We want to build a collaborative palletizing cell for small packing firms, the kind with one packing hall where two people spend all day restacking heavy cartons by hand. The cell stands between two EUR pallets (1200 x 800 x 144 mm), one on each side, and moves cartons from one to the other, stacked four layers high. The usual carton is 590 x 385 x 242 mm and weighs up to 22 kg. The arm should be rated for 25 kg at its flange. Some customers will later hang on another tool and work at an angle, so use the ISO 9409-1-50-4-M6 flange. We expect to sell about 40 a year, mid-priced: cost counts, but not ahead of safety.

People walk right up to it, with no fence, so ISO 10218 and ISO/TS 15066 apply. If the mains fails, it has to stop and keep hold of the carton. These firms rent their halls, so nothing gets bolted to the floor, and it mustn't tip or creep however hard the arm stops. They'll shift it with a normal pallet truck, 540 mm over the forks, so keep it under 900 kg. Pallets included, it should stand in a bay 3 m wide and 2 m deep, not counting the arm's sweep.

They have one 230 V, 16 A socket and 6 bar air. The arm gets washed down, so IP67 for that. The operator's panel must lift off and go along to either pallet, and whatever holds it will get leaned on, so allow for a 200 N shove.

The designer's answer:

**Reaching the last carton**

I start with the worst place to put a carton. With the pallets close against a base 970 mm wide, their centres lie 893 mm either side of the middle. In the far front corner, bottom layer, the wrist has to be 1.22 m out from the shoulder joint and 0.80 m below it, which is 1.46 m in a straight line. Links of 950 and 750 mm give 1.70 m.

An arm on a lift axis would cover this too, but the lift isn't needed. With the arm's foot fixed at 1112 mm, level with the top of four layers (144 + 4 x 242), every place is in reach and the shoulder stays above the cartons. A plain 200 x 200 x 8 mm tube does the job without a guide, a motor or another brake. Stacking alone needs four axes. Working at an angle needs six.

The upper arm lies to one side and the elbow steps back, so upper arm and forearm fold past each other in separate planes. That helps at the nearest top-layer place, where the elbow bends about 135°.

**Holding the arm up**

J2 carries the worst gravity load: 25 kg at the flange, stretched out level. The load gives 25 x 9.81 x 1.88 = 461 N m. I estimate upper arm, elbow, forearm and wrist at 29, 24, 10 and 7 kg, with their centres about 0.48, 0.97, 1.5 and 1.75 m out, which adds about 630 N m. The total is 1090 N m. A 9.5 N m motor through 160:1 at 75% efficiency gives 1140 N m, and the reducer is good for 1096 N m on average, 1534 N m at peak. That holds the load with almost nothing to spare, so full stretch is for short moments. The brake holds 10.5 x 160 = 1680 N m, about 1.5 times the load.

J1 carries no gravity torque, but the whole arm tilts its bearing, by up to 1534 N m at J2's peak. J2's crossed roller bearing allows 1440 N m, so it won't do for J1. J1 gets a cycloidal reducer with two main bearings, good for 1850 N m. J4 gets the same type for the same reason: about 700 N m of tilt against 880 N m allowed. The other four joints have strain wave reducers. At the wrist, a carton held on its side asks 22 x 9.81 x 0.42 = 91 N m of J5, which is rated at 105 N m. Gripper and wrist add about 12 N m by estimate, so J5 isn't shown to hold this until both are weighed.

All six drives share one layout: reducer, motor, brake and encoder in line round a hollow shaft. Motors beside the axis would be easier to buy, but each would need a belt or gears and a wider joint. The hollow shafts keep the cables inside, where people can't catch on them. I buy reducers, motors, brakes and encoders, and have housings, shafts and torque sensors turned from steel. The torque sensor sits after the reducer, so gear friction doesn't hide a touch on the arm.

At 40 arms a year the links are sand castings in A356-T6. Die-casting tools would not pay, and milling hollow curved links from solid wastes most of the block. Walls run from 12 mm in the upper arm to 7 mm in the wrist, and only joint seats, flanges and cover faces are machined. Each corner is cut off at a slant and closed by a plastic cover, and through that opening the fitter reaches screws and harness.

**Gripping from above**

Cartons stand 16 mm apart one way and 5 mm the other, so clamp jaws don't fit between them. I use vacuum: sixteen 40 mm bellows cups on a milled manifold. With 36 mm inside the lip and 0.6 bar, they pull 16 x 1018 mm² x 0.06 N/mm² = 977 N, against 216 N of carton weight. The pump is electric. The air supply blows the carton off and feeds a standby ejector.

When the mains fails, a buffer module keeps the 24 V up, the amplifiers slow the arm on its own energy and the brakes close. A check valve shuts the pump's port, and the ejector's normally open valve keeps the vacuum going as long as the compressed air lasts. A compressor on the same mains stops too, so the cell needs its own air tank behind a check valve, sized to last until the carton is taken off.

**Standing without bolts**

The pallets leave no room for outriggers, so the feet stand only 440 mm either side of the middle and weight has to do the rest. A 20 mm bed plate weighs 181 kg, and four ballast plates under it add 217 kg. I estimate that a stop by the brakes of J1, J2 and J3 together moves the floor's reaction 290 mm out, so the feet stand 1.5 times as far. Without the ballast the same moment would move it to about 400 mm, nearly at the feet. On rubber at 0.6, the feet resist turning with 0.6 x 770 x 9.81 x 0.70 = 3200 N m, against J1's peak of 1030 N m.

Frame rails leave two fork channels, each 190 mm wide and 580 mm over both, open at the rear under a bed 133 mm above the floor. Frame, column and post are sawn and cut steel, welded. The skins and both enclosures are laser-cut and folded sheet, which needs no tools.

The operator's panel sits on a cranked 60 x 80 x 3 mm post. A 200 N sideways shove on the panel's middle gives 188 N m at the foot, or 12 MPa in the tube. The panel's lead has eight turns of 340 mm stowed behind it, about 3 m with its ends.

**Cables, building and service**

Mains enters the cabinet, passes a 30 mA trip and the main switch on the post, and goes on to the controller. From there one arm cable runs under the bed and up the column to a plug under the arm. Inside the arm the harness is tied at J1, J2, J4 and J6 and only guided at J3 and J5, so that the twist spreads over a longer run. An earth wire goes from link to link, so no bearing has to carry fault current.

Each drive is built on the bench, then goes into its link's mouth as one piece. The next link goes on from outside, with its screws reached through the cover opening. J4 and J6 are the exceptions. J4's sensor is screwed to the forearm first, and a long driver reaches the hub screws from the forearm's open end. J6's ring is screwed on through its own open end, before the tool flange closes it. Once the two cups over its screws are off, the gripper comes away as a unit, because its electrical and air coupling mates as it goes onto the flange.

**Against the brief**

- Two EUR pallets, four layers: met, 1.46 m needed of 1.70 m. The stacking pattern is centred on the pallet, which leaves 14.5 mm between the inner cartons and the side covers. Set 12 mm further in, it would leave only 2.5 mm.
- 22 kg carton, 25 kg at the flange: missed by about half a kilogram, and J2 is to be tested. On estimated masses J2 only just holds the flange rating at full stretch. The gripper is budgeted at 3 kg but its pieces add up to nearer 3.5 kg, so a full carton may put 25.5 kg on the flange. At the pallets the lever is much shorter than in the rating case. Manifold and adapter must shed half a kilogram, plus the weight of any cups added. Weigh the gripper before release.
- Tool flange: met, with four M6 threads on a 50 mm circle, a 63 mm rim and a 31.5 mm bore.
- Bay of 3 x 2 m: met, 2.59 m wide and about 1.63 m deep over the operator's panel.
- Under 900 kg: met, at about 770 kg, of which the ballasted base is 510 kg.
- Pallet truck: met, 580 mm of channel for 540 mm of forks.
- No tipping or creeping: 1.5 and 3 times in hand by estimate, to be tested with a full carton, on a wet floor too, as 0.6 is for a dry one.
- Mains failure: missed until cups and air tank are worked out, and then to be tested. If an amplifier itself fails, only the brakes stop the arm. The cups are at their limit when J1 and J2 brake together, and may lose a 22 kg carton if J3 brakes too. Weaker brakes would be gentler but would not hold the arm with a margin. The gripper needs more cup area, worked out for a full carton and all six brakes, since they close together.
- Working without a fence: to be tested. At 80°/s the wrist moves at 1.7 m/s over the far carton, which is too fast near people. The cell can't see them coming, so the controller holds it to a lower speed at all times, at some cost in pace; contact tests to ISO/TS 15066 have to set it. ISO 10218 also asks for a risk assessment and proof of the safety functions, both still to be done before release.
- IP67: to be tested on the closed arm. The gripper isn't sealed, with 0.3 mm open round its adapter. It needs seals and an exhaust that keeps water out, or must come off before washing, with the flange's socket capped, if the buyer agrees.
- 230 V, 16 A: to be tested. The controller's 3000 W and the 24 V supply's 240 W come to 14 A at a power factor of 1, and servo amplifiers often draw more. Below a power factor of 0.88 that would pass 16 A, so the controller caps the amplifiers at 2000 W, at some cost in pace. With the 24 V supply that makes 2240 W, which stays within 16 A down to a power factor of 0.61. The first cell has to show the true factor.
- 6 bar air: not shown yet. The blow-off and ejector run on it, but the ejector needs all 6 bar for its rated 30 l/min. The loss in the regulator and the 4 mm tube has to be worked out, and an ejector for a lower pressure chosen if need be.
- Panel carried to either pallet: met, as the 3 m lead reaches past their outer edges, 1.3 m from the middle. 200 N shove: met in the post, with about 14 MPa even at the panel's top edge, against a yield of 235 MPa. The thin arms of the cradle that holds the panel are to be tested.
- 40 a year at a middle price: not costed. The six torque-sensing joints and the moulds for the large covers weigh most, and need quotes before release.

One nuisance remains: the enclosure doors open over the pallets, so cartons in front of them have to come off first.

The model below has neither the larger cup area, the air tank nor the lighter gripper yet. Next:

1. Size cups and air tank, then lighten the gripper. Release waits for this, as a carton could fall on someone.
2. Find the safe speed with a full carton. Release waits for this too.
3. Measure the mains current on the first cell, work out the air pressure at the ejector, and finish the risk assessment, the proof of the safety functions, the quotes and the other tests above, also before release.

design.py (build123d, millimetres) builds the pieces and their assembly, and ends with product, the parts list, where each made piece names the folder of its shop programs. Its other words: bodies: what moves as one, the first standing still; joins: how the copies of a body hold; joints: a tree, each at 0 in the pose drawn; stops: copies that meet at the end of a range; couples: gears, screws, belts and cables; cables: drawn only; order: each copy with the way it comes from, and how far; show: about six seconds of the product at work; beside: lies by the product; yearly: how many are made in a year; spec: the ratings, loads, sizes and flows of such a product; drives: what moves each axis; tools: tool points with their payload; unit: two parts of one bought reducer or screw. Part 1 of 6:

FILE: design.py
"""Two-pallet collaborative palletizing cell: a six-axis 25 kg arm with a vacuum gripper, on a column and a ballasted base."""

import functools
import math
from bisect import bisect
from dataclasses import dataclass
from itertools import accumulate
from typing import NamedTuple

from build123d import *


# ---------------------------------------------------------------- Threads and fits
PITCH = {3: 0.5, 4: 0.7, 5: 0.8, 6: 1, 8: 1.25, 10: 1.5, 12: 1.75, 16: 2, 20: 2.5}
CORE = {3: 2.5, 4: 3.3, 5: 4.2, 6: 5, 8: 6.8, 10: 8.5, 12: 10.2, 16: 14, 20: 17.5}
CLEAR = {3: 3.4, 4: 4.5, 5: 5.5, 6: 6.6, 8: 9, 10: 11, 12: 13.5, 16: 17.5}
HEAD = {3: 5.5, 4: 7, 5: 8.5, 6: 10, 8: 13, 10: 16, 12: 18, 16: 24}  # ISO 4762
SLIP, BOND, K5, P6 = 0.04, 0.08, 0.015, 0.02  # off a pilot, off a bonded seat, on a bearing's seat, on a pressed pin
CLOCK_PLAY, PIN_PLAY = 0.2, 0.03  # in the far hole of a dowel that only clocks beside a pilot, and of one that locates
LINK_PLAY, SLEEVE_GRIP = 0.1, 0.002  # off a link's pilot (H8/f7); on a sleeve's seat, as a share of its diameter
G18, G18_PITCH, GLAND_PITCH = 9.728, 0.907, 1.5
LEAD = 0.5  # lead-in chamfer
EDGE_BREAK = 0.3  # on cut edges that a hand or a cable meets: chamfered in the program, tumbled or brushed

# ---------------------------------------------------------------- The arm's skeleton
COLUMN_Y, MOUNT_Z = 875, 1112  # J1 axis, and the face that the arm stands on
J2_HEIGHT, UPPER_ARM, FOREARM, WRIST_STEP, FLANGE_REACH = 370, 950, 750, 185, 180
J1_SEAM, J2_SEAM, J3_SEAM, J4_SEAM, J5_SEAM, J6_SEAM = 179, 175, 115, 188, 106, 120
SEAM = 1  # gap between two links
NECK = 82  # the base reaches this far up into the shoulder
HEADING, LEAN = -144.5, 95.9

# Each link lies in its own XY plane, X along it and Y to the robot's left. A row is one elliptic section:
# its point on the inside of the bends (x, y), its point on the outside (x, y), and its half width.
UPPER_ARM_ROWS = (
    (121, -176, -121, -176, 121), (121, -188, -122, -240, 122), (122, -199, -124, -305, 124), (124, -207, -110, -364, 126),
    (127, -212, -68, -406, 126), (131, -216, 0, -423, 124), (138, -219, 80, -417, 116), (165, -226, 165, -405, 103),
    (260, -240, 260, -390, 88), (400, -252, 400, -379, 75), (550, -254, 550, -378, 71), (690, -246, 690, -385, 75),
    (790, -234, 800, -397, 85), (832, -227, 885, -408, 95), (845, -222, 970, -415, 100), (851, -218, 1030, -404, 101),
    (854, -212, 1058, -364, 101), (856, -202, 1057, -300, 98), (858, -172, 1046, -210, 93), (860, -115, 1040, -115, 90))
ELBOW_ROWS = (
    (90, -114, -90, -114, 90), (90, -106, -90, -60, 90), (91, -98, -89, -5, 90), (92, -93, -79, 42, 90), (94, -90, -52, 75, 90),
    (98, -88, -5, 90, 90), (104, -86, 50, 89, 89), (130, -83, 120, 85, 84), (188, -77, 188, 77, 77))
FOREARM_ROWS = (
    (189, -77, 189, 77, 77), (280, -70, 280, 70, 70), (400, -63, 400, 63, 63), (520, -61, 520, 61, 61), (610, -65, 620, 65, 65),
    (660, -70, 700, 73, 72), (675, -74, 755, 77, 76), (681, -79, 798, 63, 77), (684, -84, 823, 25, 76), (686, -90, 825, -20, 72),
    (687, -97, 817, -62, 66), (687, -106, 813, -106, 63))
WRIST_ROWS = (
    (63, -107, -63, -107, 63), (63, -112, -67, -138, 66), (64, -117, -78, -178, 71), (65, -121, -80, -218, 74), (68, -124, -61, -253, 75),
    (72, -126, -15, -265, 73), (80, -127, 35, -258, 68), (98, -127, 80, -247, 61), (120, -127, 120, -243, 58))
SHOULDER_R, SHOULDER_CROWN = 121, (3.2, 9)  # radius of both barrels; fullness of the top, across and upward
SHOULDER_WALL, UPPER_ARM_WALL, ELBOW_WALL, FOREARM_WALL, WRIST_WALL = 11, 12, 10, 8, 7
LOFT_STEPS, ELBOW_LOFT_STEPS = 3.5, 5  # sections to a radius of length; the elbow's run close, so that its skin goes straight over J4's seal seat
STOCK = 2.5  # left on cast faces that are machined


class Mitre(NamedTuple):
    """The slanted face that a cover closes: a point of it, the bearing of its normal, its screws (along it, across it), and the link's earth screw."""
    at: tuple
    bearing: float
    screws: tuple
    m: int = 4
    earth: tuple = ()

    @property
    def plane(self):
        normal = Vector(1, 0, 0).rotate(Axis.Z, self.bearing)
        return Plane(self.at, x_dir=Vector(0, 0, 1).cross(normal), z_dir=normal)

    @property
    def spots(self):
        return [(u, side * v) for u, v in self.screws for side in ((1, -1) if v else (1,))]


SHOULDER_MITRE = Mitre((5, 5, 0), 45, ((126, 59), (19, 109), (-98, 104)), 5, (89, 81))
ROOT_MITRE = Mitre((0, -365, 0), -116.5, ((100, 0), (23, 92), (-91, 75)), 5)
TIP_MITRE = Mitre((UPPER_ARM, -312, 0), -55, ((111, 0), (47, 83), (-69, 79), (-142, 0)), 4, (-112, 46))
ELBOW_MITRE = Mitre((0, 3, 0), 135, ((-85, 49), (87, 51)), 4, (3, 72))
FOREARM_MITRE = Mitre((FOREARM, 0, 0), 55, ((107, 0), (50, 57), (-50, 48)), 4, (13, 62))
WRIST_MITRE = Mitre((-2, -184, 0), -135, ((66, 42), (-22, 61), (-80, 0)), 4, (-55, 40))
COVER_WALL, COVER_FLOOR, RIB, WELL_H, DRAFT, LUG_T, GASKET_T, GASKET_GAP = 3, 4, 1.6, 120, 0.6, 10, 1.5, 1
PAD_D, PAD_SINK, PAD_PLAY = {4: 7.5, 5: 9}, 1, 0.5  # a cover's feet stand through its gasket, in counterbores that locate it
LUG_FLOOR = {4: 3, 5: 6}  # more lug under each size of thread, so that its hole stays blind and the arm shut
MARK_D, MARK_DEPTH, MARK_OFF, MARK_AT = 2, 1.5, 10, 135  # a zero mark on each side of every seam
LIGHT_L, LIGHT_W, LIGHT_AT = 106, 28, 20  # status light, seen square to the shoulder's mitre

# ---------------------------------------------------------------- The joint drives, all


@dataclass(frozen=True)
class Drive:
    """One size of joint drive. z runs along the axis toward the output, from the mouth of the link that holds it."""
    name: str
    size: int  # of the strain wave reducer whose mounting faces it has
    flange_d: float
    body_d: float
    pilot_d: float
    teeth_d: float
    race_d: float  # of its output bearing
    lengths: tuple  # of the reducer: output bearing, flange, rear pilot
    seat_screws: tuple  # thread, length, count, pitch circle
    hub_screws: tuple
    link_screws: tuple
    tie_screws: tuple
    brake_screws: tuple
    dowel: float
    cord: float  # of the O-ring
    seal: tuple  # bore, outside, width
    sensor_t: float
    windows: tuple  # in the sensor: mean radius, width
    spigot_d: float
    link_pilot_d: float
    link_t: float
    seat_t: float
    bearing: tuple  # number, bore, outside, width
    motor: tuple  # stator outside, rotor outside, length
    housing_d: float
    brake: tuple  # outside, length
    shaft_bore: float
    keyed_d: float
    clip: tuple  # DIN 471: groove diameter, groove width, thickness
    shaft_seals: tuple  # outside and width, in the housing and in the shaft's nose
    key: tuple  # width, height, length
    sleeve: tuple  # outside, bore
    rating: tuple  # the motor's W and continuous N m, the brake's W and N m
    limits: tuple  # the reducer's average and repeated peak N m
    lead_d: float  # of the motor's leads
    plug: tuple  # on them: radial, across, length, amperes
    bundle_d: float  # of the harness
    grams: tuple  # reducer, stator, rotor, brake, encoder, a bearing
    from_behind: bool = False  # the link screws are turned round: the sensor is screwed to its link on the bench

    mouth_d = property(lambda s: s.flange_d + 1)
    z_out = property(lambda s: SEAM - s.sensor_t)
    z_flange = property(lambda s: s.z_out - s.lengths[0])
    z_seat = property(lambda s: s.z_flange - s.lengths[1])
    z_back = property(lambda s: s.z_seat - s.lengths[2])
    z_stator = property(lambda s: s.z_back - s.bearing[3] - 1)
    z_bell = property(lambda s: s.z_stator - s.motor[2] - 3)
    z_brake = property(lambda s: s.z_bell - s.bearing[3] - 1)
    z_encoder = property(lambda s: s.z_brake - s.brake[1])
    z_board = property(lambda s: s.z_encoder - ENCODER_L - BOARD_BOSS)
    z_plate = property(lambda s: s.z_board - BOARD_T - STANDOFF_L)
    z_hub = property(lambda s: SEAM - PILOT_L)
    z_cam = property(lambda s: s.z_back + SEAL_ROOM + 1)  # the shaft's shoulder for the reducer's input
    z_clip = property(lambda s: s.z_cam + s.key[2] + 4)
    z_nose = property(lambda s: s.z_clip + s.shaft_seals[1][1] + 3)
    z_tail = property(lambda s: s.z_encoder - ENCODER_RING - 1)
    z_stack = property(lambda s: (s.z_stator - s.motor[2] + END_TURNS, s.z_stator - END_TURNS))
    z_keys = property(lambda s: ((s.z_cam + s.z_clip) / 2, s.z_encoder + s.brake[1] / 2))
    z_socket = property(lambda s: s.z_encoder - ENCODER_L)
    socket_r = property(lambda s: s.motor[0] / 2 - 6.5)
    hub_d = property(lambda s: 2 * s.windows[0] - s.windows[1] - 2)  # of the reducer's output face
    z_pin = property(lambda s: s.z_stack[0] + 5)  # the stator's clocking pin
    rotor_seat_d = property(lambda s: s.bearing[1] + 5)
    tail_d = property(lambda s: s.bearing[1] - 4)
    key_floor = property(lambda s: s.keyed_d / 2 - 0.6 * s.key[1])


# The hub screws, class 12.9 at their lowest preload and a friction of 0.15, hold 1.5 times the peak: 2340, 1190, 360 and 320 N m.
# J2's output bearing is a crossed roller ring of the flange's full diameter, so its seat screws pass through it: J1's peak tilts it by 1270 N m.
LARGE = Drive("Large", 50, 190, 158, 157, 127, 148, (37, 16, 22), (8, 30, 12, 174), (10, 30, 12, 84), (8, 30, 12, 153), (6, 90, 4, 143), (5, 35, 3, 106),
              6, 2.5, (170, 200, 12), 20, (58.5, 11), 56, 137, 16, 18, (6811, 55, 72, 9), (132, 84, 50), 154, (120, 22), 42, 52, (49, 2.15, 2), ((63, 5), (48, 4)), (8, 5, 14), (38, 33),
              (1500, 9.5, 12, 10.5), (1096, 1534), 7, (16, 22, 24, 30), 24, (10500, 2600, 550, 1300, 220, 84))
MEDIUM = Drive("Medium", 40, 160, 127, 126, 102, 82, (30, 13, 18), (6, 25, 12, 144), (8, 25, 12, 68), (6, 25, 12, 126), (5, 70, 4, 114), (4, 30, 3, 88),
               5, 2.5, (140, 165, 10), 16, (47.5, 11), 46, 113, 13, 15, (6809, 45, 58, 7), (105, 66, 42), 124, (100, 19), 33, 42, (39.5, 1.85, 1.75), ((52, 4), (37, 4)), (6, 4, 12), (30, 25),
               (750, 4.8, 10, 5), (586, 802), 5, (12, 18, 20, 20), 19, (5000, 1400, 320, 800, 160, 40))
ROLL = Drive("Roll", 32, 142, 122, 110, 82, 108, (22, 10, 16), (5, 20, 8, 132), (6, 16, 8, 56), (4, 20, 12, 132), (4, 60, 4, 94), (3, 25, 3, 70),
             4, 1.5, (140, 148, 4), 12, (42, 11), 40, 102, 12, 12, (6807, 35, 47, 7), (85, 52, 28), 102, (80, 16), 25, 32, (30.3, 1.6, 1.5), ((42, 4), (28, 3)), (5, 3, 10), (23, 19),
             (500, 1.8, 7, 2), (151, 233), 4, (12, 9, 11, 8), 15, (3700, 560, 130, 400, 110, 29), True)
SMALL = Drive("Small", 25, 107, 86, 85, 64, 50, (22, 10, 14), (5, 20, 8, 96), (6, 16, 10, 40), (5, 16, 8, 84), (4, 60, 4, 76.5), (3, 25, 3, 59),
              4, 1.5, (95, 110, 7), 12, (29.5, 7), 28, 73, 9, 12, (6806, 30, 42, 7), (69, 42, 30), 84, (68, 16), 21, 28, (26.6, 1.6, 1.5), ((37, 4), (24, 3)), (4, 3, 8), (19, 15),
              (400, 1.4, 6, 1.6), (140, 204), 4, (12, 9, 11, 8), 10, (1500, 420, 90, 300, 90, 25))
DRIVES = (LARGE, LARGE, MEDIUM, ROLL, SMALL, SMALL)
LARGE_TILT, LONG_SEAT_SCREW, LONG_SEAT_SINK = 1440, 60, 8  # N m that J2's bearing allows; its screws, and their counterbores
BASE_BRAKE = 3  # N m: gravity asks nothing of J1, so its brake has lighter springs in the large body


class Cycloid(NamedTuple):
    """A cycloidal reducer with two main bearings, on a drive's mounting faces."""
    name: str
    limits: tuple  # average and peak N m
    tilt: float  # N m allowed
    grams: float
    race_d: float  # of its front row


# The whole arm tilts J1: 1100 N m at full reach, and 1534 at J2's peak. The forearm tilts J4: 310 N m at rest, 700 at J3's peak, 500 in a stop by the brakes.
CYCLOIDS = {0: Cycloid("Base", (540, 1030), 1850, 11000, 127), 3: Cycloid("Roll", ROLL.limits, 880, ROLL.grams[0], ROLL.race_d)}
LIMITS = (CYCLOIDS[0].limits, *(d.limits for d in DRIVES[1:]))
RATIOS, SPEEDS, EFFICIENCY = (119, 160, 120, 100, 100, 100), (80, 80, 120, 180, 180, 180), 0.75
PILOT_L, SPIGOT_L, SPRING_H, END_TURNS, WINDOWS, SPOKE = 3, 2, 1, 5, 6, 0.7  # SPOKE: its width as a share of a window's
NOTCH_W, ENCODER_L, ENCODER_RING, ENCODER_GAP, ENCODER_FLANGE, BOARD_BOSS = 10, 13, 3, 0.5, 2, 1.5
SEAL_ROOM, LEAD_GRIP, DRIVER_WAY_D = 5, 5, 15.5  # the housing's nose; the leads' ends in their plug; reliefs for a screw's head
STATOR_PIN, STATOR_PIN_IN, STATOR_GROOVE = 3, 1.2, (3.1, 1.5)  # the pin, and how far it stands into the bore; the stack's groove: width, depth
DOWEL_L, TIE_START, BRAKE_START, BOARD_START = {3: 8, 4: 10, 5: 14, 6: 16, 10: 24}, 45, 30, 90
BOARD_D, BOARD_BORE, BOARD_T, BOARD_PCD, STANDOFF_L = 76, 34, 1.6, 62, 10
PLUG_R, PLUG_AT = 29, {"bus in": 30, "bus out": 64, "gauge A": 304, "gauge B": 184}  # the board's sockets: radius, bearings
PLATE_T, PLATE_D, PLATE_BORE, PLATE_ARM, PLATE_NOTCH, BUSH_BORE, BUSH_LIP = 1.5, 48, 38, 9, 13, 33, 2

# ---------------------------------------------------------------- Arm base
BASE_OUTLINE = ((143, 28), (136, 44), (125, 64), (117, 88), (114, 118), (115, 145), (118, 165), (121, J1_SEAM))  # radius, height
BASE_NECK_R, BASE_ROOM_R, BASE_BOLT_PCD, BASE_DOWEL_Y, POCKET_W, POCKET_R, POCKET_BACK = 108, 100, 262, 122, 36, 5.5, 118
BOX_FRONT, BOX_W, BOX_TOP_W, BOX_Z, BOX_WALL, BOX_LUG_X = 146, 150, 132, (8, 124), 10, 44  # connector box
PLUG_Z, PLUG_HOLE, PLUG_SCREWS = 47, (66, 35), (83, 32)  # cut-out and screws of a size 10B panel housing
PORTS, PORT_Z, SMALL_PORT = (-38, 0, 38), 94, (8, 1, 11)  # the left one is small: thread, pitch, across its plug's flats
HATCH_X, HATCH_W, HATCH_H, HATCH_WINDOW, HATCH_SCREWS, HATCH_PAD = 101, 108, 82, (80, 40), ((45, 18), (43, 68)), 13
FLOOR_D, FLOOR_T, FLOOR_PCD, FLOOR_OPENING, FLOOR_RECESS, FLOOR_LIP = 190, 4, 174, 158, 7, 17  # plate under the base
HARNESS_PLUG_D, HARNESS_PLUG_L, HARNESS_FLANGE, HARNESS_PLUG_SCREWS, UNION_AT, UNION_L = 56, 80, (66, 5), 27, (43, -12), (20, 8)  # the air union: its place, its body and its stud
BASE_EARTH, EARTH_TAB = (33, 44), 14  # the base's earth screw, beside the window under the hatch

# ---------------------------------------------------------------- Wrist ring and gripper
RING_D, RING_BORE, RING_END, RING_PAD, RING_PAD_Z, RING_PORTS, RING_FLAT, RING_SPOT = 116, 94, 48, 55, 26, (0, 90, -45), 34, 14
TOOL_PCD, TOOL_D, TOOL_BORE, TOOL_SCREW_PCD, TOOL_DISC = 50, 63, 31.5, 104, 9  # ISO 9409-1-50-4-M6
RING_UNIT, RING_UNIT_SCREWS, RING_UNIT_FLOOR, RING_STEM = (32, 30, 4), (11.5, 10.5), 2.5, 16  # guide button and tool socket
HAND_TURN = -45  # of the wrist ring about the upright
GRIPPER_H, GRIPPER_Y, CUP_D, CUP_H, CUP_XS, CUP_YS = 120, 35, 40, 32, (-66, -22, 22, 66), (-108, -36, 36, 108)  # heights from the cups' lips
SHELL_FOOT, SHELL_TOP, SHELL_R, SHELL_H, LID_H, SHELL_WALL = (166, 246), (184, 264), 18, 44, 15, 3
MANIFOLD, MANIFOLD_T, CHANNEL, CHANNEL_LINK_X, CHANNEL_PLATE_T = (159, 239), 14, (6, 4), 44, 3
ADAPTER_D, ADAPTER_BORE, ADAPTER_SEAM, ADAPTER_SINK = 70, 22, (104, 0.9, 0.6), 5  # its seam: height, width, depth
ADAPTER_PIN, LID_PILLAR_D, INSERT = (27, 9), 11, (6.5, 8, 5.9)  # the insert: outside, length, its hole
PUMP, PUMP_Y, VALVE, VALVE_Y, EJECTOR_Y = (110, 56, 30), 72, (36, 30, 26), -84, 10

# ---------------------------------------------------------------- Base of the cell: its front is y = 0
BASE_W, BASE_L, DECK_Z, SKIN_T, DECK_W = 970, 1230, 155, 2, 640
BED_T, FRAME_Z, FRONT_T, FRAME_INSET = 20, 13, 8, 5
FORK_X, RAIL_T, TUBE_W = (100, 290), 20, 40  # fork channels, and the rails at their sides
BALLAST, BALLAST_X, BALLAST_BOLT_Y, FOOT_X, FOOT_Y, LEG = (140, 990, 50), 405, 330, 440, 65, (50, 100)
# The cell stands free. When J1's and J2's brakes close together, the floor's reaction moves out to x = 230 at most, and with J3's to 290: the feet stand 1.9 and 1.5 times as far.
FOOT_D, SOLE_T = 80, 3  # on rubber (0.6) the feet hold 3200 N m about the upright; J1's peak gives 1030
SCREW_YS, DECK_SCREW_X, FRONT_SCREW_X, SIDE_SCREW_XS = (20, 385, 845, 1210), 271, 112, (341, 462)
NOSE_W, NOSE_OUT, NOSE_TOP, NOSE_SHELF, NOSE_SIDE, NOSE_SKIRT, NOSE_TAB = 594, 255, 150, 35, 474, (9, 48), 26
NOSE_SCREWS = ((346, 137), (460, 72))
COLUMN_W, COLUMN_WALL, WINDOW, WINDOW_R, WINDOW_Z, COLUMN_NOTCH = 200, 8, 100, 18, 1019, (30, 14, 6)
TOP_PLATE, TOP_FLAT, TOP_T = 280, 160, 14
TOP_HOLE, FOOT_HOLE = 110, 90  # cable ways
FOOT_PLATE, FOOT_BOLTS, GUSSET, GUSSET_Y = (460, 300, 20), ((200, 120), (70, 125)), (110, 160, 10), 70
REGULATOR_Z, REGULATOR_OUT, ELBOW_X, BRACKET_Z, BRACKET_X, AIR_INLET_Z = 708, 43, 38, 758, 28, 420
DUCT_D, DUCT_X, DUCT_YS = 40, 45, (250, 470)  # cable holes under the controller

# ---------------------------------------------------------------- Enclosures: each stands on its own origin, with its door toward +x
CABINET, CABINET_AT, CABINET_RAILS = (214, 600, 400), (-169, 395), (53, 20)  # depth, width, height; middle; its rails' places and height
CONTROLLER, CONTROLLER_AT, CONTROLLER_RAILS = (277, 410, 372), (135.5, 360), (66, 40)
CONTROLLER_RAIL_SHIFT, CASE_T, DOOR_LIP, RAIL_W, RAIL_INSET, RAIL_BOLT_INSET, PILOT_HOLE = 18, 1.5, 18, 40, 30, 60, 2.2
VENT_Y, VENT_L, VENT_INSET, VENT_H, VENT_SLOTS, FAN_PLATE, FAN_SCREWS, FAN_D = -63, 198, 64, 58, 34, (222, 126), 82.5, 88
ROOF_SLOTS, ROOF_PITCH, ROOF_WEBS, WALL_SCREWS = 27, 14, 6, (73, 10)  # the webs stand so many slots from the middle
HINGE_INSET, HINGE, HINGE_HOLES, HINGE_PIN_Z = 59, (35, 68), (9.5, 24), 2.8
HANDLE_AT, HANDLE_L, HANDLE_OUT, BREAKER_AT, LOCK_AT = (-8, 348), 120, 38, (110, 295), (175, 186)
LOCK_INSET, CABINET_LOCK_Y, KEEPER, TONGUE, DOOR_SWING = 30, 100, (12, 40, 3), (25, 16, 3), 163.5  # the hinges' screw heads end the swing
DOOR_STUD_INSET, HEAD_STUD_X, FRAME_EARTH_AT = (20, 60), -60, (-40, 400)  # earth points of doors, post and frame
CHASSIS, CHASSIS_SCREWS = (150, 330, 220), (150, 95)  # amplifiers and boards
LINK_Y, LINK_Z, EARTH_Y, INLET_AT, DIN_Z, DIN_L = 470, 235, 530, (-240, 80), 240, 500  # way between the two, earth studs, mains inlet, mounting rail
MODULES = {"Circuit breaker": (-190, 36, 85, 70), "Terminal block": (-146, 30, 60, 55), "Earth terminal": (-125, 10, 60, 55), "Power supply": (-88, 60, 125, 125), "Buffer module": (-33, 40, 125, 115),
           "Branch fuse": (8, 36, 90, 75), "Safety relay": (51, 45, 100, 115), "Palletizing computer": (152, 150, 110, 80)}

# ---------------------------------------------------------------- Pendant post; the head's x is across, y up its face, z out of it
POST, POST_WALL, POST_Y, POST_KNEE, POST_LEAN, POST_REACH = (60, 80), 3, 70, 666, 35, 433
POST_FOOT, POST_BOLTS = (116, 140, 8), (43, 52)
HEAD_BOX, HEAD_TILT, POST_ON_HEAD, HEAD_END_T, HEAD_SCREWS, HEAD_BUSH = (184, 120, 60), 25, -6, 4, (48, 21), (25, 22)
SWITCH_PLATE, SWITCH_SCREWS, BREAKER_PEGS = (48, 8), 18, (5, 30, 3)  # four screws hold the main switch; two pegs clock the breaker: diameter, place, length
BEACON_D, BEACON_L, BEACON_BASE, SWITCH_X, PENDANT_SOCKET_X, PANEL_HOLE = 48, 76, 30, 35, -22, 20.5
CRADLE_W, CRADLE_YS, CRADLE_DEPTH, CRADLE_ARM, CRADLE_CLIP, CRADLE_SCREWS, CRADLE_T = 194, (-128, -72, 74, 88), 119, 70, 26, (40, 38), 4
PENDANT_PLAY = 1  # under the clips: the bends and the holder scatter by 0.65, and the powder takes 0.16
CRADLE_HOLES, PENDANT_CATCH = ((68, 130), (58, 130)), (32, 5, -108)  # in the arms; the recess in the chin, and its place
PENDANT_W, PENDANT_YS, PENDANT_T, TABLET, TABLET_Y, STOP_Y = 176, (-140, 145), 22, (155, 232, 9), 14, 176
HANK_AT, HANK_R, HANK_L, HANK_PITCH, HANK_TURNS = (-57, -36, 114), 30, 76, 9, 8  # the slack of the pendant's 3 m lead: centre of its first bend, radius, straight length

# ---------------------------------------------------------------- The work
PALLET, PALLET_X, CARTON, TAPE_W = (800, 1200, 144), 893, (385, 590, 242), 50
CARTON_XS, CARTON_YS, LAYERS, HELD_CARTON, HOVER = (692, 1093), (310, 905), 3, (-1093, 330), 1.5
TAPE_T, CUP_SQUEEZE = 0.3, 0.5


# ================================================================ Features that many pieces share
class Holes(NamedTuple):
    """Like holes that go down from the level z. kind: drill, tap, ream, or sink (flat bottom)."""
    kind: str
    d: float
    spots: list
    z: float
    depth: float
    through: bool = False
    fine: float = 0  # the pitch, if it isn't coarse

    pitch = property(lambda h: h.fine or PITCH.get(h.d, 0))
    core = property(lambda h: round(h.d - h.fine, 1) if h.fine else CORE[h.d])
    drilled = property(lambda h: h.depth + 3 * h.pitch * (h.kind == "tap" and not h.through))


def circle_of(count, pcd, start=0.0):
    return [(pcd / 2 * math.cos(a), pcd / 2 * math.sin(a)) for a in (math.radians(start + 360 * k / count) for k in range(count))]


def bolt_circle(screws, start=None):
    _, _, count, pcd = screws
    return circle_of(count, pcd, 180 / count if start is None else start)


def corners(x, y):
    return [(x, y), (-x, y), (-x, -y), (x, -y)]


def bore(holes, plane=Plane.XY):
    """Cuts the holes into the part being built."""
    tools = []
    for h in holes:
        steps = [(h.d / 2, h.z + 0.5), (h.d / 2, h.z - h.depth)]
        if h.drilled > h.depth:
            steps += [(h.core / 2, h.z - h.depth), (h.core / 2, h.z - h.drilled)]
        pin = turned([(0, steps[0][1]), *steps, (0, steps[-1][1])])
        tools.append([plane * Pos(x, y) * pin for x, y in h.spots])
    for like in tools:
        add(like, mode=Mode.SUBTRACT)


def broken(profile):
    """The points (radius, z) of a half section, in which a third number is the chamfer at that corner."""
    points = []
    for k, p in enumerate(profile):
        here = Vector(*p[:2])
        ways = [(Vector(*q[:2]) - here).normalized() for q in (profile[k - 1], profile[(k + 1) % len(profile)])]
        points += [tuple(here + way * p[2])[:2] for way in ways] if len(p) > 2 else [p]
    return points


def half_section(profile):
    return Face(Wire.make_polygon([(r, 0, z) for r, z in broken(profile)]))


def turned(profile):
    return Solid.revolve(half_section(profile), 360, Axis.Z)


def ring(outside, inside, z0, z1):
    return turned([(inside / 2, z0), (outside / 2, z0), (outside / 2, z1), (inside / 2, z1)])


def block(x0, x1, y0, y1, z0, z1):
    return Solid.make_box(x1 - x0, y1 - y0, z1 - z0, Plane((x0, y0, z0)))


def shaped(outline, z0, z1):
    """A prism on a polygon."""
    return Solid.extrude(Face(Wire.make_polygon([(x, y, z0) for x, y in outline])), (0, 0, z1 - z0))


def rod(d, start, end):
    way = Vector(end) - Vector(start)
    return Solid.make_cylinder(d / 2, way.length, Plane(start, z_dir=way))


def hexagon(across, z0, z1):
    return shaped(circle_of(6, across / math.cos(math.pi / 6)), z0, z1)


def polar(r, bearing, z=0.0):
    return Vector(r, 0, z).rotate(Axis.Z, bearing)


def rounded_slab(length, width, radius, z0, z1):
    with BuildPart() as slab:
        with BuildSketch(Plane.XY.offset(z0)):
            RectangleRounded(length, width, radius)
        extrude(amount=z1 - z0)
    return slab.solid()


# ================================================================ Flowing links
def eased(rows, step):
    """Rows at even steps, on curves that pass through the given ones and never overshoot them."""
    spans = [max(math.dist(a[:2], b[:2]), math.dist(a[2:4], b[2:4])) for a, b in zip(rows, rows[1:])]
    rates = [[(v - u) / h for u, v in zip(a, b)] for a, b, h in zip(rows, rows[1:], spans)]
    slopes = [rates[0], *([2 * p * q / (p + q) if p * q > 0 else 0 for p, q in zip(a, b)] for a, b in zip(rates, rates[1:])), rates[-1]]
    run, count, out = [0, *accumulate(spans)], round(sum(spans) / step), []
    for i in range(count + 1):
        k = min(bisect(run, run[-1] * i / count), len(spans)) - 1
        t, h = (run[-1] * i / count - run[k]) / spans[k], spans[k]
        out.append([(1 + 2 * t) * (1 - t) ** 2 * a + t * (1 - t) ** 2 * h * p + t * t * (3 - 2 * t) * b + t * t * (t - 1) * h * q
                    for a, b, p, q in zip(rows[k], rows[k + 1], slopes[k], slopes[k + 1])])
    return out


def quarter(middle, a, b):
    """A quarter ellipse from middle + a to middle + b."""
    points = [middle + a * math.cos(k * math.pi / 8) + b * math.sin(k * math.pi / 8) for k in range(5)]
    return Edge.make_spline(points, [b * math.pi / 8, -a * math.pi / 8], parameters=list(range(5)), scale=False)


@functools.cache
def flowing(rows, wall=0.0):
    """The smooth body through the rows; with a wall, the room inside it."""
    rows, sections = eased(rows, rows[0][4] / (ELBOW_LOFT_STEPS if rows == ELBOW_ROWS else LOFT_STEPS)), []
    for k, row in enumerate(rows):
        before, after = rows[max(k - 1, 0)], rows[min(k + 1, len(rows) - 1)]
        inner, outer = Vector(*row[:2]), Vector(*row[2:4])
        across = (outer - inner).normalized()
        # where the skin runs aslant through the section, the wall takes more of it
        slant = [max(Vector(after[i] - before[i], after[i + 1] - before[i + 1]).normalized().cross(across).length, 0.6) for i in (0, 2)]
        inner, outer = inner + across * wall / slant[0], outer - across * wall / slant[1]
        middle, deep, wide = (inner + outer) / 2, (inner - outer) / 2, Vector(0, 0, row[4] - wall)
        sections.append(Wire([quarter(middle, a, b) for a, b in ((deep, wide), (wide, -deep), (-deep, -wide), (-wide, deep))]))
    return Solid.make_loft(sections)


def crown(radius, share, y):
    """Half of the shoulder's top at y, from its side to its crest: round at share 0, flat with a rolled edge at 1."""
    across, upward = (2 + (n - 2) * share for n in SHOULDER_CROWN)
    turns = [k * math.pi / 4000 for k in range(2001)]
    fine = [Vector(radius * math.sin(t) ** (2 / upward), y, radius * round(math.cos(t), 12) ** (2 / across)) for t in turns]
    run = [0, *accumulate((b - a).length for a, b in zip(fine, fine[1:]))]
    spots = [(bisect(run, run[-1] * k / 12) - 1, run[-1] * k / 12) for k in range(1, 12)]
    points = [fine[0], *(fine[i] + (fine[i + 1] - fine[i]) * ((s - run[i]) / (run[i + 1] - run[i])) for i, s in spots), fine[-1]]
    return Edge.make_spline(points, [Vector(run[-1] / 12, 0, 0), Vector(0, 0, -run[-1] / 12)], parameters=list(range(13)), scale=False)


@functools.cache
def shoulder_body(wall=0.0):
    """Two equal barrels that meet in a mitre, under a crown that runs out into the J2 barrel. X is up along J1."""
    r, down = SHOULDER_R - wall, J2_HEIGHT - J1_SEAM - SEAM
    back = crown(r, 1, 0)
    sections = []
    for k in range(8):
        half, y = crown(r, (1 + math.cos(math.pi * k / 7)) / 2, -J2_SEAM * k / 7), -J2_SEAM * k / 7
        sections.append(Wire([half, half.mirror(Plane.XY), Edge.make_line((0, y, -r), (0, y, r))]))
    mitre = shaped([(0, 0), (-300, -300), (0, -300)], -200, 200)
    with BuildPart() as body:
        add(Solid.revolve(Face(Wire([back, *Wire.make_polygon([(r, 0, 0), (-down, 0, 0), (-down, 0, r), (0, 0, r)], close=False).edges()])), 180, Axis((0, 0, 0), (-1, 0, 0))))
        add(Solid.make_cylinder(r, down, Plane((0, 0, 0), x_dir=(0, 0, -1), z_dir=(-1, 0, 0)), 180) - mitre)
        add(Solid.make_cylinder(r, J2_SEAM, Plane((0, 0, 0), x_dir=(0, 0, 1), z_dir=(0, -1, 0)), 180) & mitre)
        add(Solid.make_loft(sections))
    return body.solid()


def seat_profile(d):
    """What is machined out of a link for a drive: seal seat, mouth, reducer seat and pilot bore."""
    _, seal_d, seal_w = d.seal
    end = d.z_seat - d.seat_t - 1
    return [(0, 1), (seal_d / 2 + LEAD, 1), (seal_d / 2 + LEAD, 0), (seal_d / 2, -LEAD), (seal_d / 2, -1 - seal_w), (d.mouth_d / 2, -1 - seal_w),
            (d.mouth_d / 2, d.z_seat), (d.pilot_d / 2, d.z_seat, LEAD), (d.pilot_d / 2, end), (0, end)]


def link_circle(d):
    return bolt_circle(d.link_screws)


def seat_circle(d):
    return bolt_circle(d.seat_screws)


def dowel_spot(screws):
    return circle_of(1, screws[3])


def turned_over(spots):
    return [(x, -y) for x, y in spots]


def seat_holes(d):
    m = d.seat_screws[0]
    return [Holes("tap", m, seat_circle(d), d.z_seat, d.seat_t + 2 * PITCH[m] + 0.5), Holes("ream", d.dowel, dowel_spot(d.seat_screws), d.z_seat, DOWEL_L[d.dowel] / 2 + 1)]


def flange_profile(d):
    """What is machined out of a link's output flange: the pilot bore, and the face behind it for the screw heads."""
    m, _, _, pcd = d.link_screws
    pilot, back, heads = d.link_pilot_d / 2, SEAM + d.link_t, pcd / 2 + HEAD[m] / 2 + 0.75
    behind = [(pilot, back + m + 1)] if d.from_behind else [(pilot, back), (heads, back), (heads, back + m + 1)]
    return [(0, 0), (pilot + LEAD, 0), (pilot + LEAD, SEAM), (pilot, SEAM + LEAD), *behind, (0, back + m + 1)]


def flange_holes(d):
    """As seen from the joint: on the drive's plane turned over."""
    m, length, _, _ = d.link_screws
    dowel = Holes("drill", d.dowel + CLOCK_PLAY, turned_over(dowel_spot(d.link_screws)), -SEAM, d.link_t + 0.5, True)
    if d.from_behind:
        return [Holes("tap", m, link_circle(d), -SEAM, length - d.sensor_t + 1), dowel._replace(depth=DOWEL_L[d.dowel] / 2 + 1, through=False)]
    return [Holes("drill", CLEAR[m], link_circle(d), -SEAM, d.link_t + 0.5, True), dowel]


def zero_mark(plane, radius, bearing, z):
    """The spot and the face that it is drilled into."""
    face = Plane(polar(radius, bearing, z), polar(1, bearing + 90), polar(1, bearing))
    return [Holes("drill", MARK_D, [(0, 0)], 2, 2 + MARK_DEPTH)], Plane(plane.location * face.location)


def over(plane):
    return Plane(plane.origin, x_dir=plane.x_dir, z_dir=-plane.z_dir)


def mitre_holes(mitre):
    face = -GASKET_GAP / 2
    return [Holes("sink", PAD_D[mitre.m] + PAD_PLAY, mitre.spots, face, PAD_SINK), Holes("tap", mitre.m, mitre.spots, face - PAD_SINK, 2 * mitre.m - PAD_SINK),
            *[Holes("tap", 4, [mitre.earth], face, 8.5)] * bool(mitre.earth)]


def at_screws(mitre, shape, more=()):
    """The shape at each of the cover's screws, with its x toward the wall."""
    return [mitre.plane * Location((u, v), math.degrees(math.atan2(2 * v, u))) * shape for u, v in [*mitre.spots, *more]]


def lugs(mitre, z0, z1):
    with BuildPart() as tongue:
        with BuildSketch(Plane.XY.offset(z0)):
            SlotCenterPoint((15, 0), (0, 0), 2 * mitre.m + 5)
        extrude(amount=z1 - z0)
    return at_screws(mitre, tongue.solid(), [mitre.earth] * bool(mitre.earth))


def pillars(mitre):
    """A drafted boss round each screw's well, and the rib that ties it to the wall."""
    r, half, grow = HEAD[mitre.m] / 2 + 0.5 + RIB, RIB / 2, WELL_H * math.tan(math.radians(DRAFT))
    boss = turned([(0, -5), (r, -5), (r + grow, WELL_H - 5), (0, WELL_H - 5)])
    return at_screws(mitre, boss.fuse(Plane.YZ * shaped([(-half, -5), (half, -5), (half + grow, WELL_H - 5), (-half - grow, WELL_H - 5)], 0, 30)))


def drafted(half):
    # The shoulder's crown runs along its cover's pull, so its flanks are eased by the draft
    top = half - 200 * math.tan(math.radians(DRAFT))
    return SHOULDER_MITRE.plane * Plane.YZ * shaped([(-half, -3), (half, -3), (top, 197), (-top, 197)], -200, 200)


def corner(mitre, z):
    """All of a link's corner that lies beyond the level z of its mitre."""
    return mitre.plane * block(-200, 200, -200, 200, z, 200)


class Link(NamedTuple):
    """A cast link: it sits with its flange on one drive's sensor, and holds the next drive in its seat."""
    rows: tuple
    wall: float
    drives: tuple
    flange: Plane
    seat: Plane
    mitres: tuple
    zero: float  # bearing of its flange on the seat before it, when that axis is at zero

    radii = property(lambda s: (s.rows[0][4], s.rows[-1][4]) if s.rows else (SHOULDER_R, SHOULDER_R))  # at its two seams

    def skin(self, wall=0.0):
        return flowing(self.rows, wall) if self.rows else shoulder_body(wall)


SHOULDER = Link((), SHOULDER_WALL, DRIVES[0:2], Plane((J1_SEAM + NECK - J2_HEIGHT, 0, 0), (0, 1, 0), (1, 0, 0)), Plane((0, -J2_SEAM, 0), (1, 0, 0), (0, -1, 0)), (SHOULDER_MITRE,), 180)
UPPER = Link(UPPER_ARM_ROWS, UPPER_ARM_WALL, DRIVES[1:3], Plane((0, -J2_SEAM, 0), (1, 0, 0), (0, -1, 0)), Plane((UPPER_ARM, -J3_SEAM, 0), (-1, 0, 0), (0, 1, 0)), (ROOT_MITRE, TIP_MITRE), 0)
ELBOW = Link(ELBOW_ROWS, ELBOW_WALL, DRIVES[2:4], Plane((0, -J3_SEAM, 0), (1, 0, 0), (0, 1, 0)), Plane((J4_SEAM, 0, 0), (0, -1, 0), (1, 0, 0)), (ELBOW_MITRE,), 270)
FORE = Link(FOREARM_ROWS, FOREARM_WALL, DRIVES[3:5], Plane((J4_SEAM, 0, 0), (0, 1, 0), (1, 0, 0)), Plane((FOREARM, -J5_SEAM, 0), (-1, 0, 0), (0, -1, 0)), (FOREARM_MITRE,), 180)
WRIST = Link(WRIST_ROWS, WRIST_WALL, DRIVES[4:6], Plane((0, -J5_SEAM, 0), (1, 0, 0), (0, -1, 0)), Plane((J6_SEAM, -WRIST_STEP, 0), (0, -1, 0), (1, 0, 0)), (WRIST_MITRE,), 180)
SHOULDER_RELIEF = 3  # the shoulder's flange is cast back from the pad that sits on the sensor


def bulkheads(link):
    """What stands across a link's room as cast: output flange, seal ring, reducer seat and the covers' lugs."""
    out, held = link.drives
    if link is SHOULDER:
        # The skirt's wall runs on up to the flange, and so shuts the J2 barrel off from the open gap round the base's neck
        skirt = ring(2 * SHOULDER_R, 2 * (SHOULDER_R - link.wall), -link.wall, SEAM + out.link_t)
        flange = [ring(2 * SHOULDER_R, 0, SEAM + SHOULDER_RELIEF, SEAM + out.link_t + STOCK), ring(out.seal[0] + 10, 0, SEAM, SEAM + out.link_t), skirt]
    else:
        flange = [ring(2 * link.rows[0][4] + 4, 0, -5, SEAM + out.link_t + STOCK)]
    across = 2 * (link.rows[-1][4] + 9 if link.rows else SHOULDER_R - 3)
    seat = [ring(across, 0, held.z_seat - held.seat_t, 5)]
    if across - held.mouth_d > 40:  # a wide link is cored out between the two
        seat = [ring(across, 0, -held.seal[2] - 6, 5), ring(across, 0, held.z_seat - held.seat_t, held.z_seat + STOCK)]
    free = link.flange * ring(2 * SHOULDER_R - 6, 0, -NECK, SEAM + SHOULDER_RELIEF + 1)  # for the base's neck
    return [*(link.flange * s for s in flange), *(link.seat * s - free if link is SHOULDER else link.seat * s for s in seat), *(s for m in link.mitres for s in lugs(m, -LUG_T - LUG_FLOOR[m.m], STOCK + 2))]


def zero_marks(link):
    return [zero_mark(link.flange, link.radii[0], MARK_AT - link.zero, SEAM + MARK_OFF - NECK * (link is SHOULDER)), zero_mark(link.seat, link.radii[1], MARK_AT, -MARK_OFF)]


def driver_ways(link):
    """Cast reliefs in the upper arm's wall, where it overhangs J2's screws at the cover's face."""
    d = link.drives[0]
    return [link.flange * rod(DRIVER_WAY_D, (x, y, 60), (x, y, 235)) for x, y in link_circle(d) if x > d.link_screws[3] / 3 and link is UPPER]


def make_link(link):
    out, held = link.drives
    with BuildPart() as room:
        add(link.skin(link.wall))
        for wall in bulkheads(link):
            add(wall, mode=Mode.SUBTRACT)
    with BuildPart() as casting:
        add(link.skin())
        add([corner(m, -GASKET_GAP / 2) for m in link.mitres], mode=Mode.SUBTRACT)
        add(room.part, mode=Mode.SUBTRACT)
        add([link.flange * turned(flange_profile(out)), *driver_ways(link)], mode=Mode.SUBTRACT)
        add(link.seat * turned(seat_profile(held)), mode=Mode.SUBTRACT)
        bore(flange_holes(out), over(link.flange))
        bore(seat_holes(held), link.seat)
        for mitre in link.mitres:
            bore(mitre_holes(mitre), mitre.plane)
        for mark in zero_marks(link):
            bore(*mark)
    return casting.part


def make_shoulder():
    return make_link(SHOULDER)


def make_upper_arm():
    return make_link(UPPER)


def make_elbow():
    return make_link(ELBOW)


def make_forearm():
    return make_link(FORE)


def make_wrist():
    return make_link(WRIST)


def screw_wells(mitre):
    floor, hole, well = GASKET_GAP / 2 + COVER_FLOOR, CLEAR[mitre.m] / 2, HEAD[mitre.m] / 2 + 0.5
    pin = turned([(0, -1), (hole, -1), (hole, floor), (well, floor), (well + WELL_H * math.tan(math.radians(DRAFT)), floor + WELL_H), (0, floor + WELL_H)])
    return [Pos(u, v) * pin for u, v in mitre.spots]


@functools.cache
def cover_room(link, k=0):
    """Under a cover's wall, between the pillars round its sunk screws."""
    mitre = link.mitres[k]
    with BuildPart() as room:
        add(link.skin(COVER_WALL) & corner(mitre, -2))
        if link is SHOULDER:
            add(drafted(SHOULDER_R - COVER_WALL - 0.05), mode=Mode.INTERSECT)
        add(pillars(mitre), mode=Mode.SUBTRACT)
    return mitre.plane.to_local_coords(room.part)


@functools.cache
def cover_outside(link, k=0):
    """A corner of the link's skin, standing on its mitre."""
    mitre = link.mitres[k]
    with BuildPart() as cap:
        add(mitre.plane.to_local_coords(link.skin() & corner(mitre, GASKET_GAP / 2)))
        add(screw_wells(mitre), mode=Mode.SUBTRACT)
        if link is SHOULDER:
            add(mitre.plane.to_local_coords(drafted(SHOULDER_R - 0.05)), mode=Mode.INTERSECT)
            add(light_slot(0.2), mode=Mode.SUBTRACT)
    return cap.part


@functools.cache
def cover_shell(link, k=0):
    with BuildPart() as shell:
        add(cover_outside(link, k))
        add(cover_room(link, k), mode=Mode.SUBTRACT)
    return shell.part


def cover_feet(mitre):
    hole, r, top, low = CLEAR[mitre.m] / 2, PAD_D[mitre.m] / 2, GASKET_GAP / 2, -GASKET_GAP / 2 - PAD_SINK
    return [Pos(u, v) * turned([(hole, top), (r, top), (r, low, 0.3), (hole, low)]) for u, v in mitre.spots]


@functools.cache
def make_cover(link, k=0):
    with BuildPart() as cover:
        add(cover_shell(link, k))
        add(cover_feet(link.mitres[k]))
    return cover.part


DIAGONAL = Rot(45, 0, 0)


def make_elbow_cover():
    """It stands from corner to corner in the printer's room."""
    with BuildPart() as cover:
        add(DIAGONAL * make_cover(ELBOW))
    return cover.part


def light_slot(play=0.0):
    return Pos(LIGHT_AT, 0) * rounded_slab(LIGHT_L + 2 * play, LIGHT_W + 2 * play, LIGHT_W / 2 - 1 + play, 30, 200)


def make_status_light():
    """A strip of the cover's own wall, over the edge of the crown."""
    with BuildPart() as light:
        add(SHOULDER_MITRE.plane.to_local_coords(shoulder_body()) & light_slot())
        add(SHOULDER_MITRE.plane.to_local_coords(shoulder_body(COVER_WALL)), mode=Mode.SUBTRACT)
    return light.part


def make_gasket(link, k=0):
    """The cover's own footprint in self-adhesive foam, squeezed by a third."""
    mitre = link.mitres[k]
    with BuildPart() as gasket:
        add(Solid.extrude(Pos(0, 0, -GASKET_GAP / 2) * cover_shell(link, k).faces().sort_by(Axis.Z)[0], (0, 0, GASKET_T)))
        bore([Holes("drill", PAD_D[mitre.m], mitre.spots, GASKET_T, GASKET_T + 1, True)])
    return gasket.part


def make_lamp():
    """Status lamp, stuck on inside the cover under the light."""
    with BuildPart() as lamp:
        add(light_slot(-4) & SHOULDER_MITRE.plane.to_local_coords(shoulder_body(COVER_WALL + 0.1)))
        add(SHOULDER_MITRE.plane.to_local_coords(shoulder_body(COVER_WALL + 2)), mode=Mode.SUBTRACT)
    return lamp.part


LINKS = (SHOULDER, UPPER, ELBOW, FORE, WRIST)


# ================================================================ Joint drives: made pieces, all
def tie_circle(d):
    return bolt_circle(d.tie_screws, TIE_START)


def brake_circle(d):
    return bolt_circle(d.brake_screws, BRAKE_START)


BOARD_SPOTS = circle_of(3, BOARD_PCD, BOARD_START)

def sensor_profile(d):
    spigot, pilot, rim = (d.spigot_d - SLIP) / 2, (d.link_pilot_d - LINK_PLAY) / 2, d.seal[0] / 2
    return [(d.sleeve[0] / 2, d.z_out - SPIGOT_L, LEAD), (spigot, d.z_out - SPIGOT_L, LEAD), (spigot, d.z_out), (rim, d.z_out, LEAD), (rim, SEAM, 1), (pilot, SEAM),
            (pilot, SEAM + PILOT_L, LEAD), (d.link_pilot_d / 2 - 3, SEAM + PILOT_L), (d.link_pilot_d / 2 - 3, d.z_hub), (d.sleeve[0] / 2, d.z_hub, LEAD)]


def sensor_holes(d):
    """From the front: hub screws, link screws, and the link's dowel."""
    hub, link = d.hub_screws, d.link_screws
    rim = Holes("drill", CLEAR[link[0]], link_circle(d), SEAM, d.sensor_t, True) if d.from_behind else Holes("tap", link[0], link_circle(d), SEAM, d.sensor_t, True)
    return [Holes("drill", CLEAR[hub[0]], bolt_circle(hub), d.z_hub, d.z_hub - d.z_out, True), rim,
            Holes("ream", d.dowel, dowel_spot(link), SEAM, DOWEL_L[d.dowel] / 2 + 1), Holes("drill", d.dowel + CLOCK_PLAY, [(hub[3] / 2, 0)], d.z_hub, d.z_hub - d.z_out, True)]


def window_arc(d):
    """Half the angle between the centres of a window's round ends."""
    radius, width = d.windows
    return 180 / WINDOWS - math.degrees(math.asin((1 + SPOKE) * width / 2 / radius))


@functools.cache
def make_torque_sensor(d):
    """Hub on the reducer, rim under the next link, six gauged spokes between; the lip seal runs on the rim."""
    radius, width = d.windows
    with BuildPart() as sensor:
        add(turned(sensor_profile(d)))
        with BuildSketch(Plane.XY.offset(d.z_out)):
            with PolarLocations(0, WINDOWS):
                SlotArc(CenterArc((0, 0), radius, 180 / WINDOWS - window_arc(d), 2 * window_arc(d), mode=Mode.PRIVATE), width)
        extrude(amount=d.z_hub - d.z_out, mode=Mode.SUBTRACT)
        bore(sensor_holes(d))
    return sensor.part


def housing_profile(d):
    lip, seat, stator, spigot = d.bearing[2] / 2 - 2, (d.bearing[2] + SLIP) / 2, d.motor[0] / 2, (d.teeth_d - SLIP) / 2
    seal, nose = d.shaft_seals[0][0] / 2, d.z_back + SEAL_ROOM
    return [(seal, nose, 0.3), (spigot, nose, LEAD), (spigot, d.z_back), (d.housing_d / 2, d.z_back, LEAD), (d.housing_d / 2, d.z_bell, LEAD), (stator, d.z_bell, LEAD), (stator, d.z_stack[1]),
            (stator - 2, d.z_stack[1]), (stator - 2, d.z_stator), (seat, d.z_stator, LEAD), (seat, d.z_back - 1), (lip, d.z_back - 1), (lip, d.z_back - 0.5), (seal, d.z_back - 0.5)]


def housing_holes(d):
    return [Holes("drill", CLEAR[d.tie_screws[0]], tie_circle(d), d.z_back, d.z_back - d.z_bell, True)]


def pin_face(d):
    """Opposite the stator's leads, on the housing's outside."""
    return Plane((-d.housing_d / 2, 0, d.z_pin), x_dir=(0, 0, 1), z_dir=(-1, 0, 0))


def pin_hole(d):
    return [Holes("ream", STATOR_PIN, [(0, 0)], 0, (d.housing_d - d.motor[0]) / 2 + 0.5, True)]


@functools.cache
def make_motor_housing(d):
    """Steel, so that the bonded seats of stator and front bearing keep their fit when hot; the seal in its nose keeps the grease in the reducer."""
    with BuildPart() as housing:
        add(turned(housing_profile(d)))
        bore(housing_holes(d))
        bore(pin_hole(d), pin_face(d))
    return housing.part


def bell_profile(d):
    lip, seat, spigot, front = d.bearing[2] / 2 - 2, (d.bearing[2] + SLIP) / 2, (d.motor[0] - SLIP) / 2, d.z_bell + SPIGOT_L
    rim = d.z_brake - SPIGOT_L
    return [(seat, front, LEAD), (spigot, front, LEAD), (spigot, d.z_bell), (d.housing_d / 2, d.z_bell, LEAD), (d.housing_d / 2, rim, LEAD), (d.brake[0] / 2, rim, LEAD),
            (d.brake[0] / 2, d.z_brake), (lip, d.z_brake), (lip, d.z_brake + 1), (seat, d.z_brake + 1)]


def bell_holes(d):
    front, rim = d.z_bell + SPIGOT_L, d.z_brake - SPIGOT_L
    return [Holes("drill", CLEAR[d.tie_screws[0]], tie_circle(d), d.z_bell, d.z_bell - rim, True), Holes("tap", d.brake_screws[0], brake_circle(d), front, front - d.z_brake, True),
            Holes("drill", d.lead_d + 2, [(d.socket_r, 0)], front, front - rim, True)]


@functools.cache
def make_end_bell(d):
    """The rear bearing floats in it, against a wave spring; its rim centres the brake."""
    with BuildPart() as bell:
        add(turned(bell_profile(d)))
        bore(bell_holes(d))
    return bell.part


def shaft_profile(d, stock=0.0):
    """From the nose back; stock is left on the bearing seats for grinding."""
    keyed, seat, rotor, tail = (d.keyed_d - SLIP) / 2, (d.bearing[1] + K5) / 2 + stock, (d.rotor_seat_d - BOND) / 2, (d.tail_d - BOND) / 2
    bore_r, seal, seal_floor = d.shaft_bore / 2, d.shaft_seals[1][0] / 2, d.z_nose - d.shaft_seals[1][1]
    return [(seal, d.z_nose, 0.3), (keyed, d.z_nose, LEAD), (keyed, d.z_cam), (seat, d.z_cam, 0.3 + stock), (seat, d.z_stator), (rotor, d.z_stator), (rotor, d.z_stator - 2),
            (rotor + 2, d.z_stator - 2), (rotor + 2, d.z_stack[1]), (rotor, d.z_stack[1]), (rotor, d.z_bell + SPRING_H, LEAD), (seat, d.z_bell + SPRING_H), (seat, d.z_brake, LEAD + stock), (keyed, d.z_brake),
            (keyed, d.z_encoder), (tail, d.z_encoder), (tail, d.z_tail, LEAD), (bore_r, d.z_tail), (bore_r, seal_floor), (seal, seal_floor)]


def clip_groove(d):
    """Floor diameter, and the two flanks."""
    return d.clip[0], d.z_clip, d.z_clip + d.clip[1]


def key_plane(d, z):
    return Plane((d.key_floor, 0, z), x_dir=(0, 0, 1), z_dir=(1, 0, 0))


@functools.cache
def make_rotor_shaft(d):
    width, height, length = d.key
    with BuildPart() as shaft:
        add(turned(shaft_profile(d)))
        add(ring(d.keyed_d + 1, *clip_groove(d)), mode=Mode.SUBTRACT)
        with BuildSketch(*(key_plane(d, z) for z in d.z_keys)):
            SlotOverall(length, width)
        extrude(amount=height, mode=Mode.SUBTRACT)
    return shaft.part


def sleeve_profile(d):
    outside, inside = (size / 2 for size in d.sleeve)
    tail, seat, tight = d.z_encoder - ENCODER_L + 1, d.z_out - SPIGOT_L, outside * (1 + SLEEVE_GRIP)
    return [(inside, d.z_hub, 0.8), (tight, d.z_hub, LEAD), (tight, seat), (outside + 0.5, seat), (outside + 0.5, seat - 2), (outside - BOND / 2, seat - 2),
            (outside - BOND / 2, tail, LEAD), (inside, tail, 0.8)]


@functools.cache
def make_cable_sleeve(d):
    """Turns with the output and keeps the harness off the fast shaft. Hard anodised: the shaft's seal runs on it, and its tail in a bush."""
    with BuildPart() as sleeve:
        add(turned(sleeve_profile(d)))
    return sleeve.part


@functools.cache
def make_cable_plate():
    """Its notch lets the harness in, and lies over the motor's plug, so that this mates with the plate on."""
    with BuildPart() as plate:
        with BuildSketch():
            Circle(PLATE_D / 2)
            with PolarLocations(BOARD_PCD / 4, 3, BOARD_START):
                SlotCenterToCenter(BOARD_PCD / 2, PLATE_ARM)
            Circle(PLATE_BORE / 2, mode=Mode.SUBTRACT)
            Rectangle(PLATE_D, PLATE_NOTCH, align=(Align.MIN, Align.CENTER), mode=Mode.SUBTRACT)
            with Locations(*BOARD_SPOTS):
                Circle(CLEAR[3] / 2, mode=Mode.SUBTRACT)
        extrude(amount=PLATE_T)
    return plate.part


@functools.cache
def make_joint_board():
    """It goes in parts side outward, so turned over; its slot clears the motor's plug, and lets it come off the harness."""
    with BuildPart() as board:
        with BuildSketch():
            Circle(BOARD_D / 2)
            Circle(BOARD_BORE / 2, mode=Mode.SUBTRACT)
            Rectangle(BOARD_D, NOTCH_W, align=(Align.MIN, Align.CENTER), mode=Mode.SUBTRACT)
            with Locations(*((x, -y) for x, y in BOARD_SPOTS)):
                Circle(1.6, mode=Mode.SUBTRACT)
        extrude(amount=BOARD_T)
    return board.part


# ================================================================ Joint drives: bought pieces, all
def keyway(d, z0, z1):
    return block(0, d.key_floor + d.key[1] + 0.2, -d.key[0] / 2, d.key[0] / 2, z0, z1)


def socket_notch(d, z0, z1):
    return Pos(d.socket_r + 10, 0) * rounded_slab(20 + NOTCH_W, NOTCH_W, NOTCH_W / 2 - 0.5, z0, z1)


def tie_threads(d):
    return [Holes("tap", d.tie_screws[0], [(x, -y) for x, y in tie_circle(d)], -d.z_back, 3 * d.tie_screws[0])]


def hub_threads(d):
    return [Holes("tap", d.hub_screws[0], bolt_circle(d.hub_screws), d.z_out, 1.8 * d.hub_screws[0])]


def reducer_back(d):
    """Flange, O-ring groove and pilot, from the front of the flange round to the bore."""
    pilot, groove, floor = (d.pilot_d - SLIP) / 2, d.pilot_d / 2 + 1.35 * d.cord, d.z_seat + 0.8 * d.cord
    return [(d.flange_d / 2, d.z_flange, LEAD), (d.flange_d / 2, d.z_seat, LEAD), (groove, d.z_seat), (groove, floor), (pilot, floor), (pilot, d.z_back, LEAD), (d.teeth_d / 2, d.z_back, LEAD)]


def reducer_holes(d):
    through = (d.z_flange, d.lengths[1] + 1, True)
    return [Holes("drill", CLEAR[d.seat_screws[0]], seat_circle(d), *through), Holes("drill", d.dowel + CLOCK_PLAY, dowel_spot(d.seat_screws), *through)]


def hub_holes(d):
    return [*hub_threads(d), Holes("ream", d.dowel, [(d.hub_screws[3] / 2, 0)], d.z_out, DOWEL_L[d.dowel] / 2)]


@functools.cache
def make_circular_spline(d):
    with BuildPart() as spline:
        add(turned([(d.teeth_d / 2, d.z_flange), *reducer_back(d)]))
        bore(reducer_holes(d))
        bore(tie_threads(d), over(Plane.XY))
    return spline.part


def race(r, middle, half):
    """The V between a bearing's rings, from front to back."""
    return [(r, middle + half), (r + half, middle), (r, middle - half)]


def output_race(d, gap):
    return race(d.race_d / 2 + gap, d.z_out - d.lengths[0] / 3, d.lengths[0] / 7)


@functools.cache
def make_output_outer_ring(d):
    r, cup, step = d.race_d / 2 + 0.04, d.teeth_d / 2, d.z_out - 0.7 * d.lengths[0]
    m, rim = d.seat_screws[0], (d.flange_d if d is LARGE else d.body_d) / 2
    with BuildPart() as outer:
        add(turned([(r, d.z_out - 1), *output_race(d, 0.04), (r, step), (cup, step), (cup, d.z_flange), (rim, d.z_flange), (rim, d.z_out - 1, LEAD if d is LARGE else 1)]))
        if d is LARGE:
            bore([Holes("drill", CLEAR[m], seat_circle(d), d.z_out - 1, d.lengths[0], True), Holes("sink", HEAD[m] + 0.6, seat_circle(d), d.z_out - 1, LONG_SEAT_SINK)])
    return outer.part


@functools.cache
def make_output_inner_ring(d):
    r, back = d.race_d / 2, d.z_out - 0.7 * d.lengths[0] - 1
    with BuildPart() as inner:
        add(turned([(d.spigot_d / 2, d.z_out, LEAD), (d.hub_d / 2, d.z_out), (d.hub_d / 2, back), (d.spigot_d / 2, back)]))
        add(turned([(d.hub_d / 2 - 1, d.z_out - 1), (r, d.z_out - 1), *output_race(d, 0), (r, back + 2), (d.hub_d / 2 - 1, back + 2)]))
        bore(hub_holes(d))
    return inner.part


@functools.cache
def make_flexspline(d):
    boss, r, wall, mouth = d.z_out - 0.7 * d.lengths[0] - 1, d.teeth_d / 2 - 0.2, 1.2, d.z_cam
    with BuildPart() as cup:
        add(turned([(d.spigot_d / 2, boss), (r, boss, 1), (r, mouth), (r - wall, mouth), (r - wall, boss - wall, 0.4), (d.hub_d / 2 - 6, boss - wall), (d.hub_d / 2 - 6, boss - 4),
                    (d.spigot_d / 2, boss - 4)]))
    return cup.part


@functools.cache
def make_wave_generator(d):
    """It slides onto the shaft's key, against the shoulder; a circlip holds it."""
    r, front, hub = d.teeth_d / 2 - 1.5, d.z_cam + d.key[2], d.keyed_d / 2 + d.key[1]
    with BuildPart() as cam:
        add(turned([(d.keyed_d / 2, d.z_cam), (r, d.z_cam, LEAD), (r, front, LEAD), (hub, front), (hub, d.z_clip), (d.keyed_d / 2, d.z_clip)]))
        add(keyway(d, d.z_cam, d.z_clip), mode=Mode.SUBTRACT)
    return cam.part


def main_races(k, gap):
    """Two preloaded angular contact rows, from the front of the one to the back of the other."""
    d = DRIVES[k]
    front, rear, half = CYCLOIDS[k].race_d / 2 + gap, d.teeth_d / 2 + gap, d.size / 12.5
    step = [(front, d.z_flange + 4 - gap), (rear, d.z_flange + 4 - gap)] * (front > rear)
    return [(front, d.z_out - 1), *race(front, d.z_out - 9, half), *step, *race(rear, d.z_cam + 9, half)]
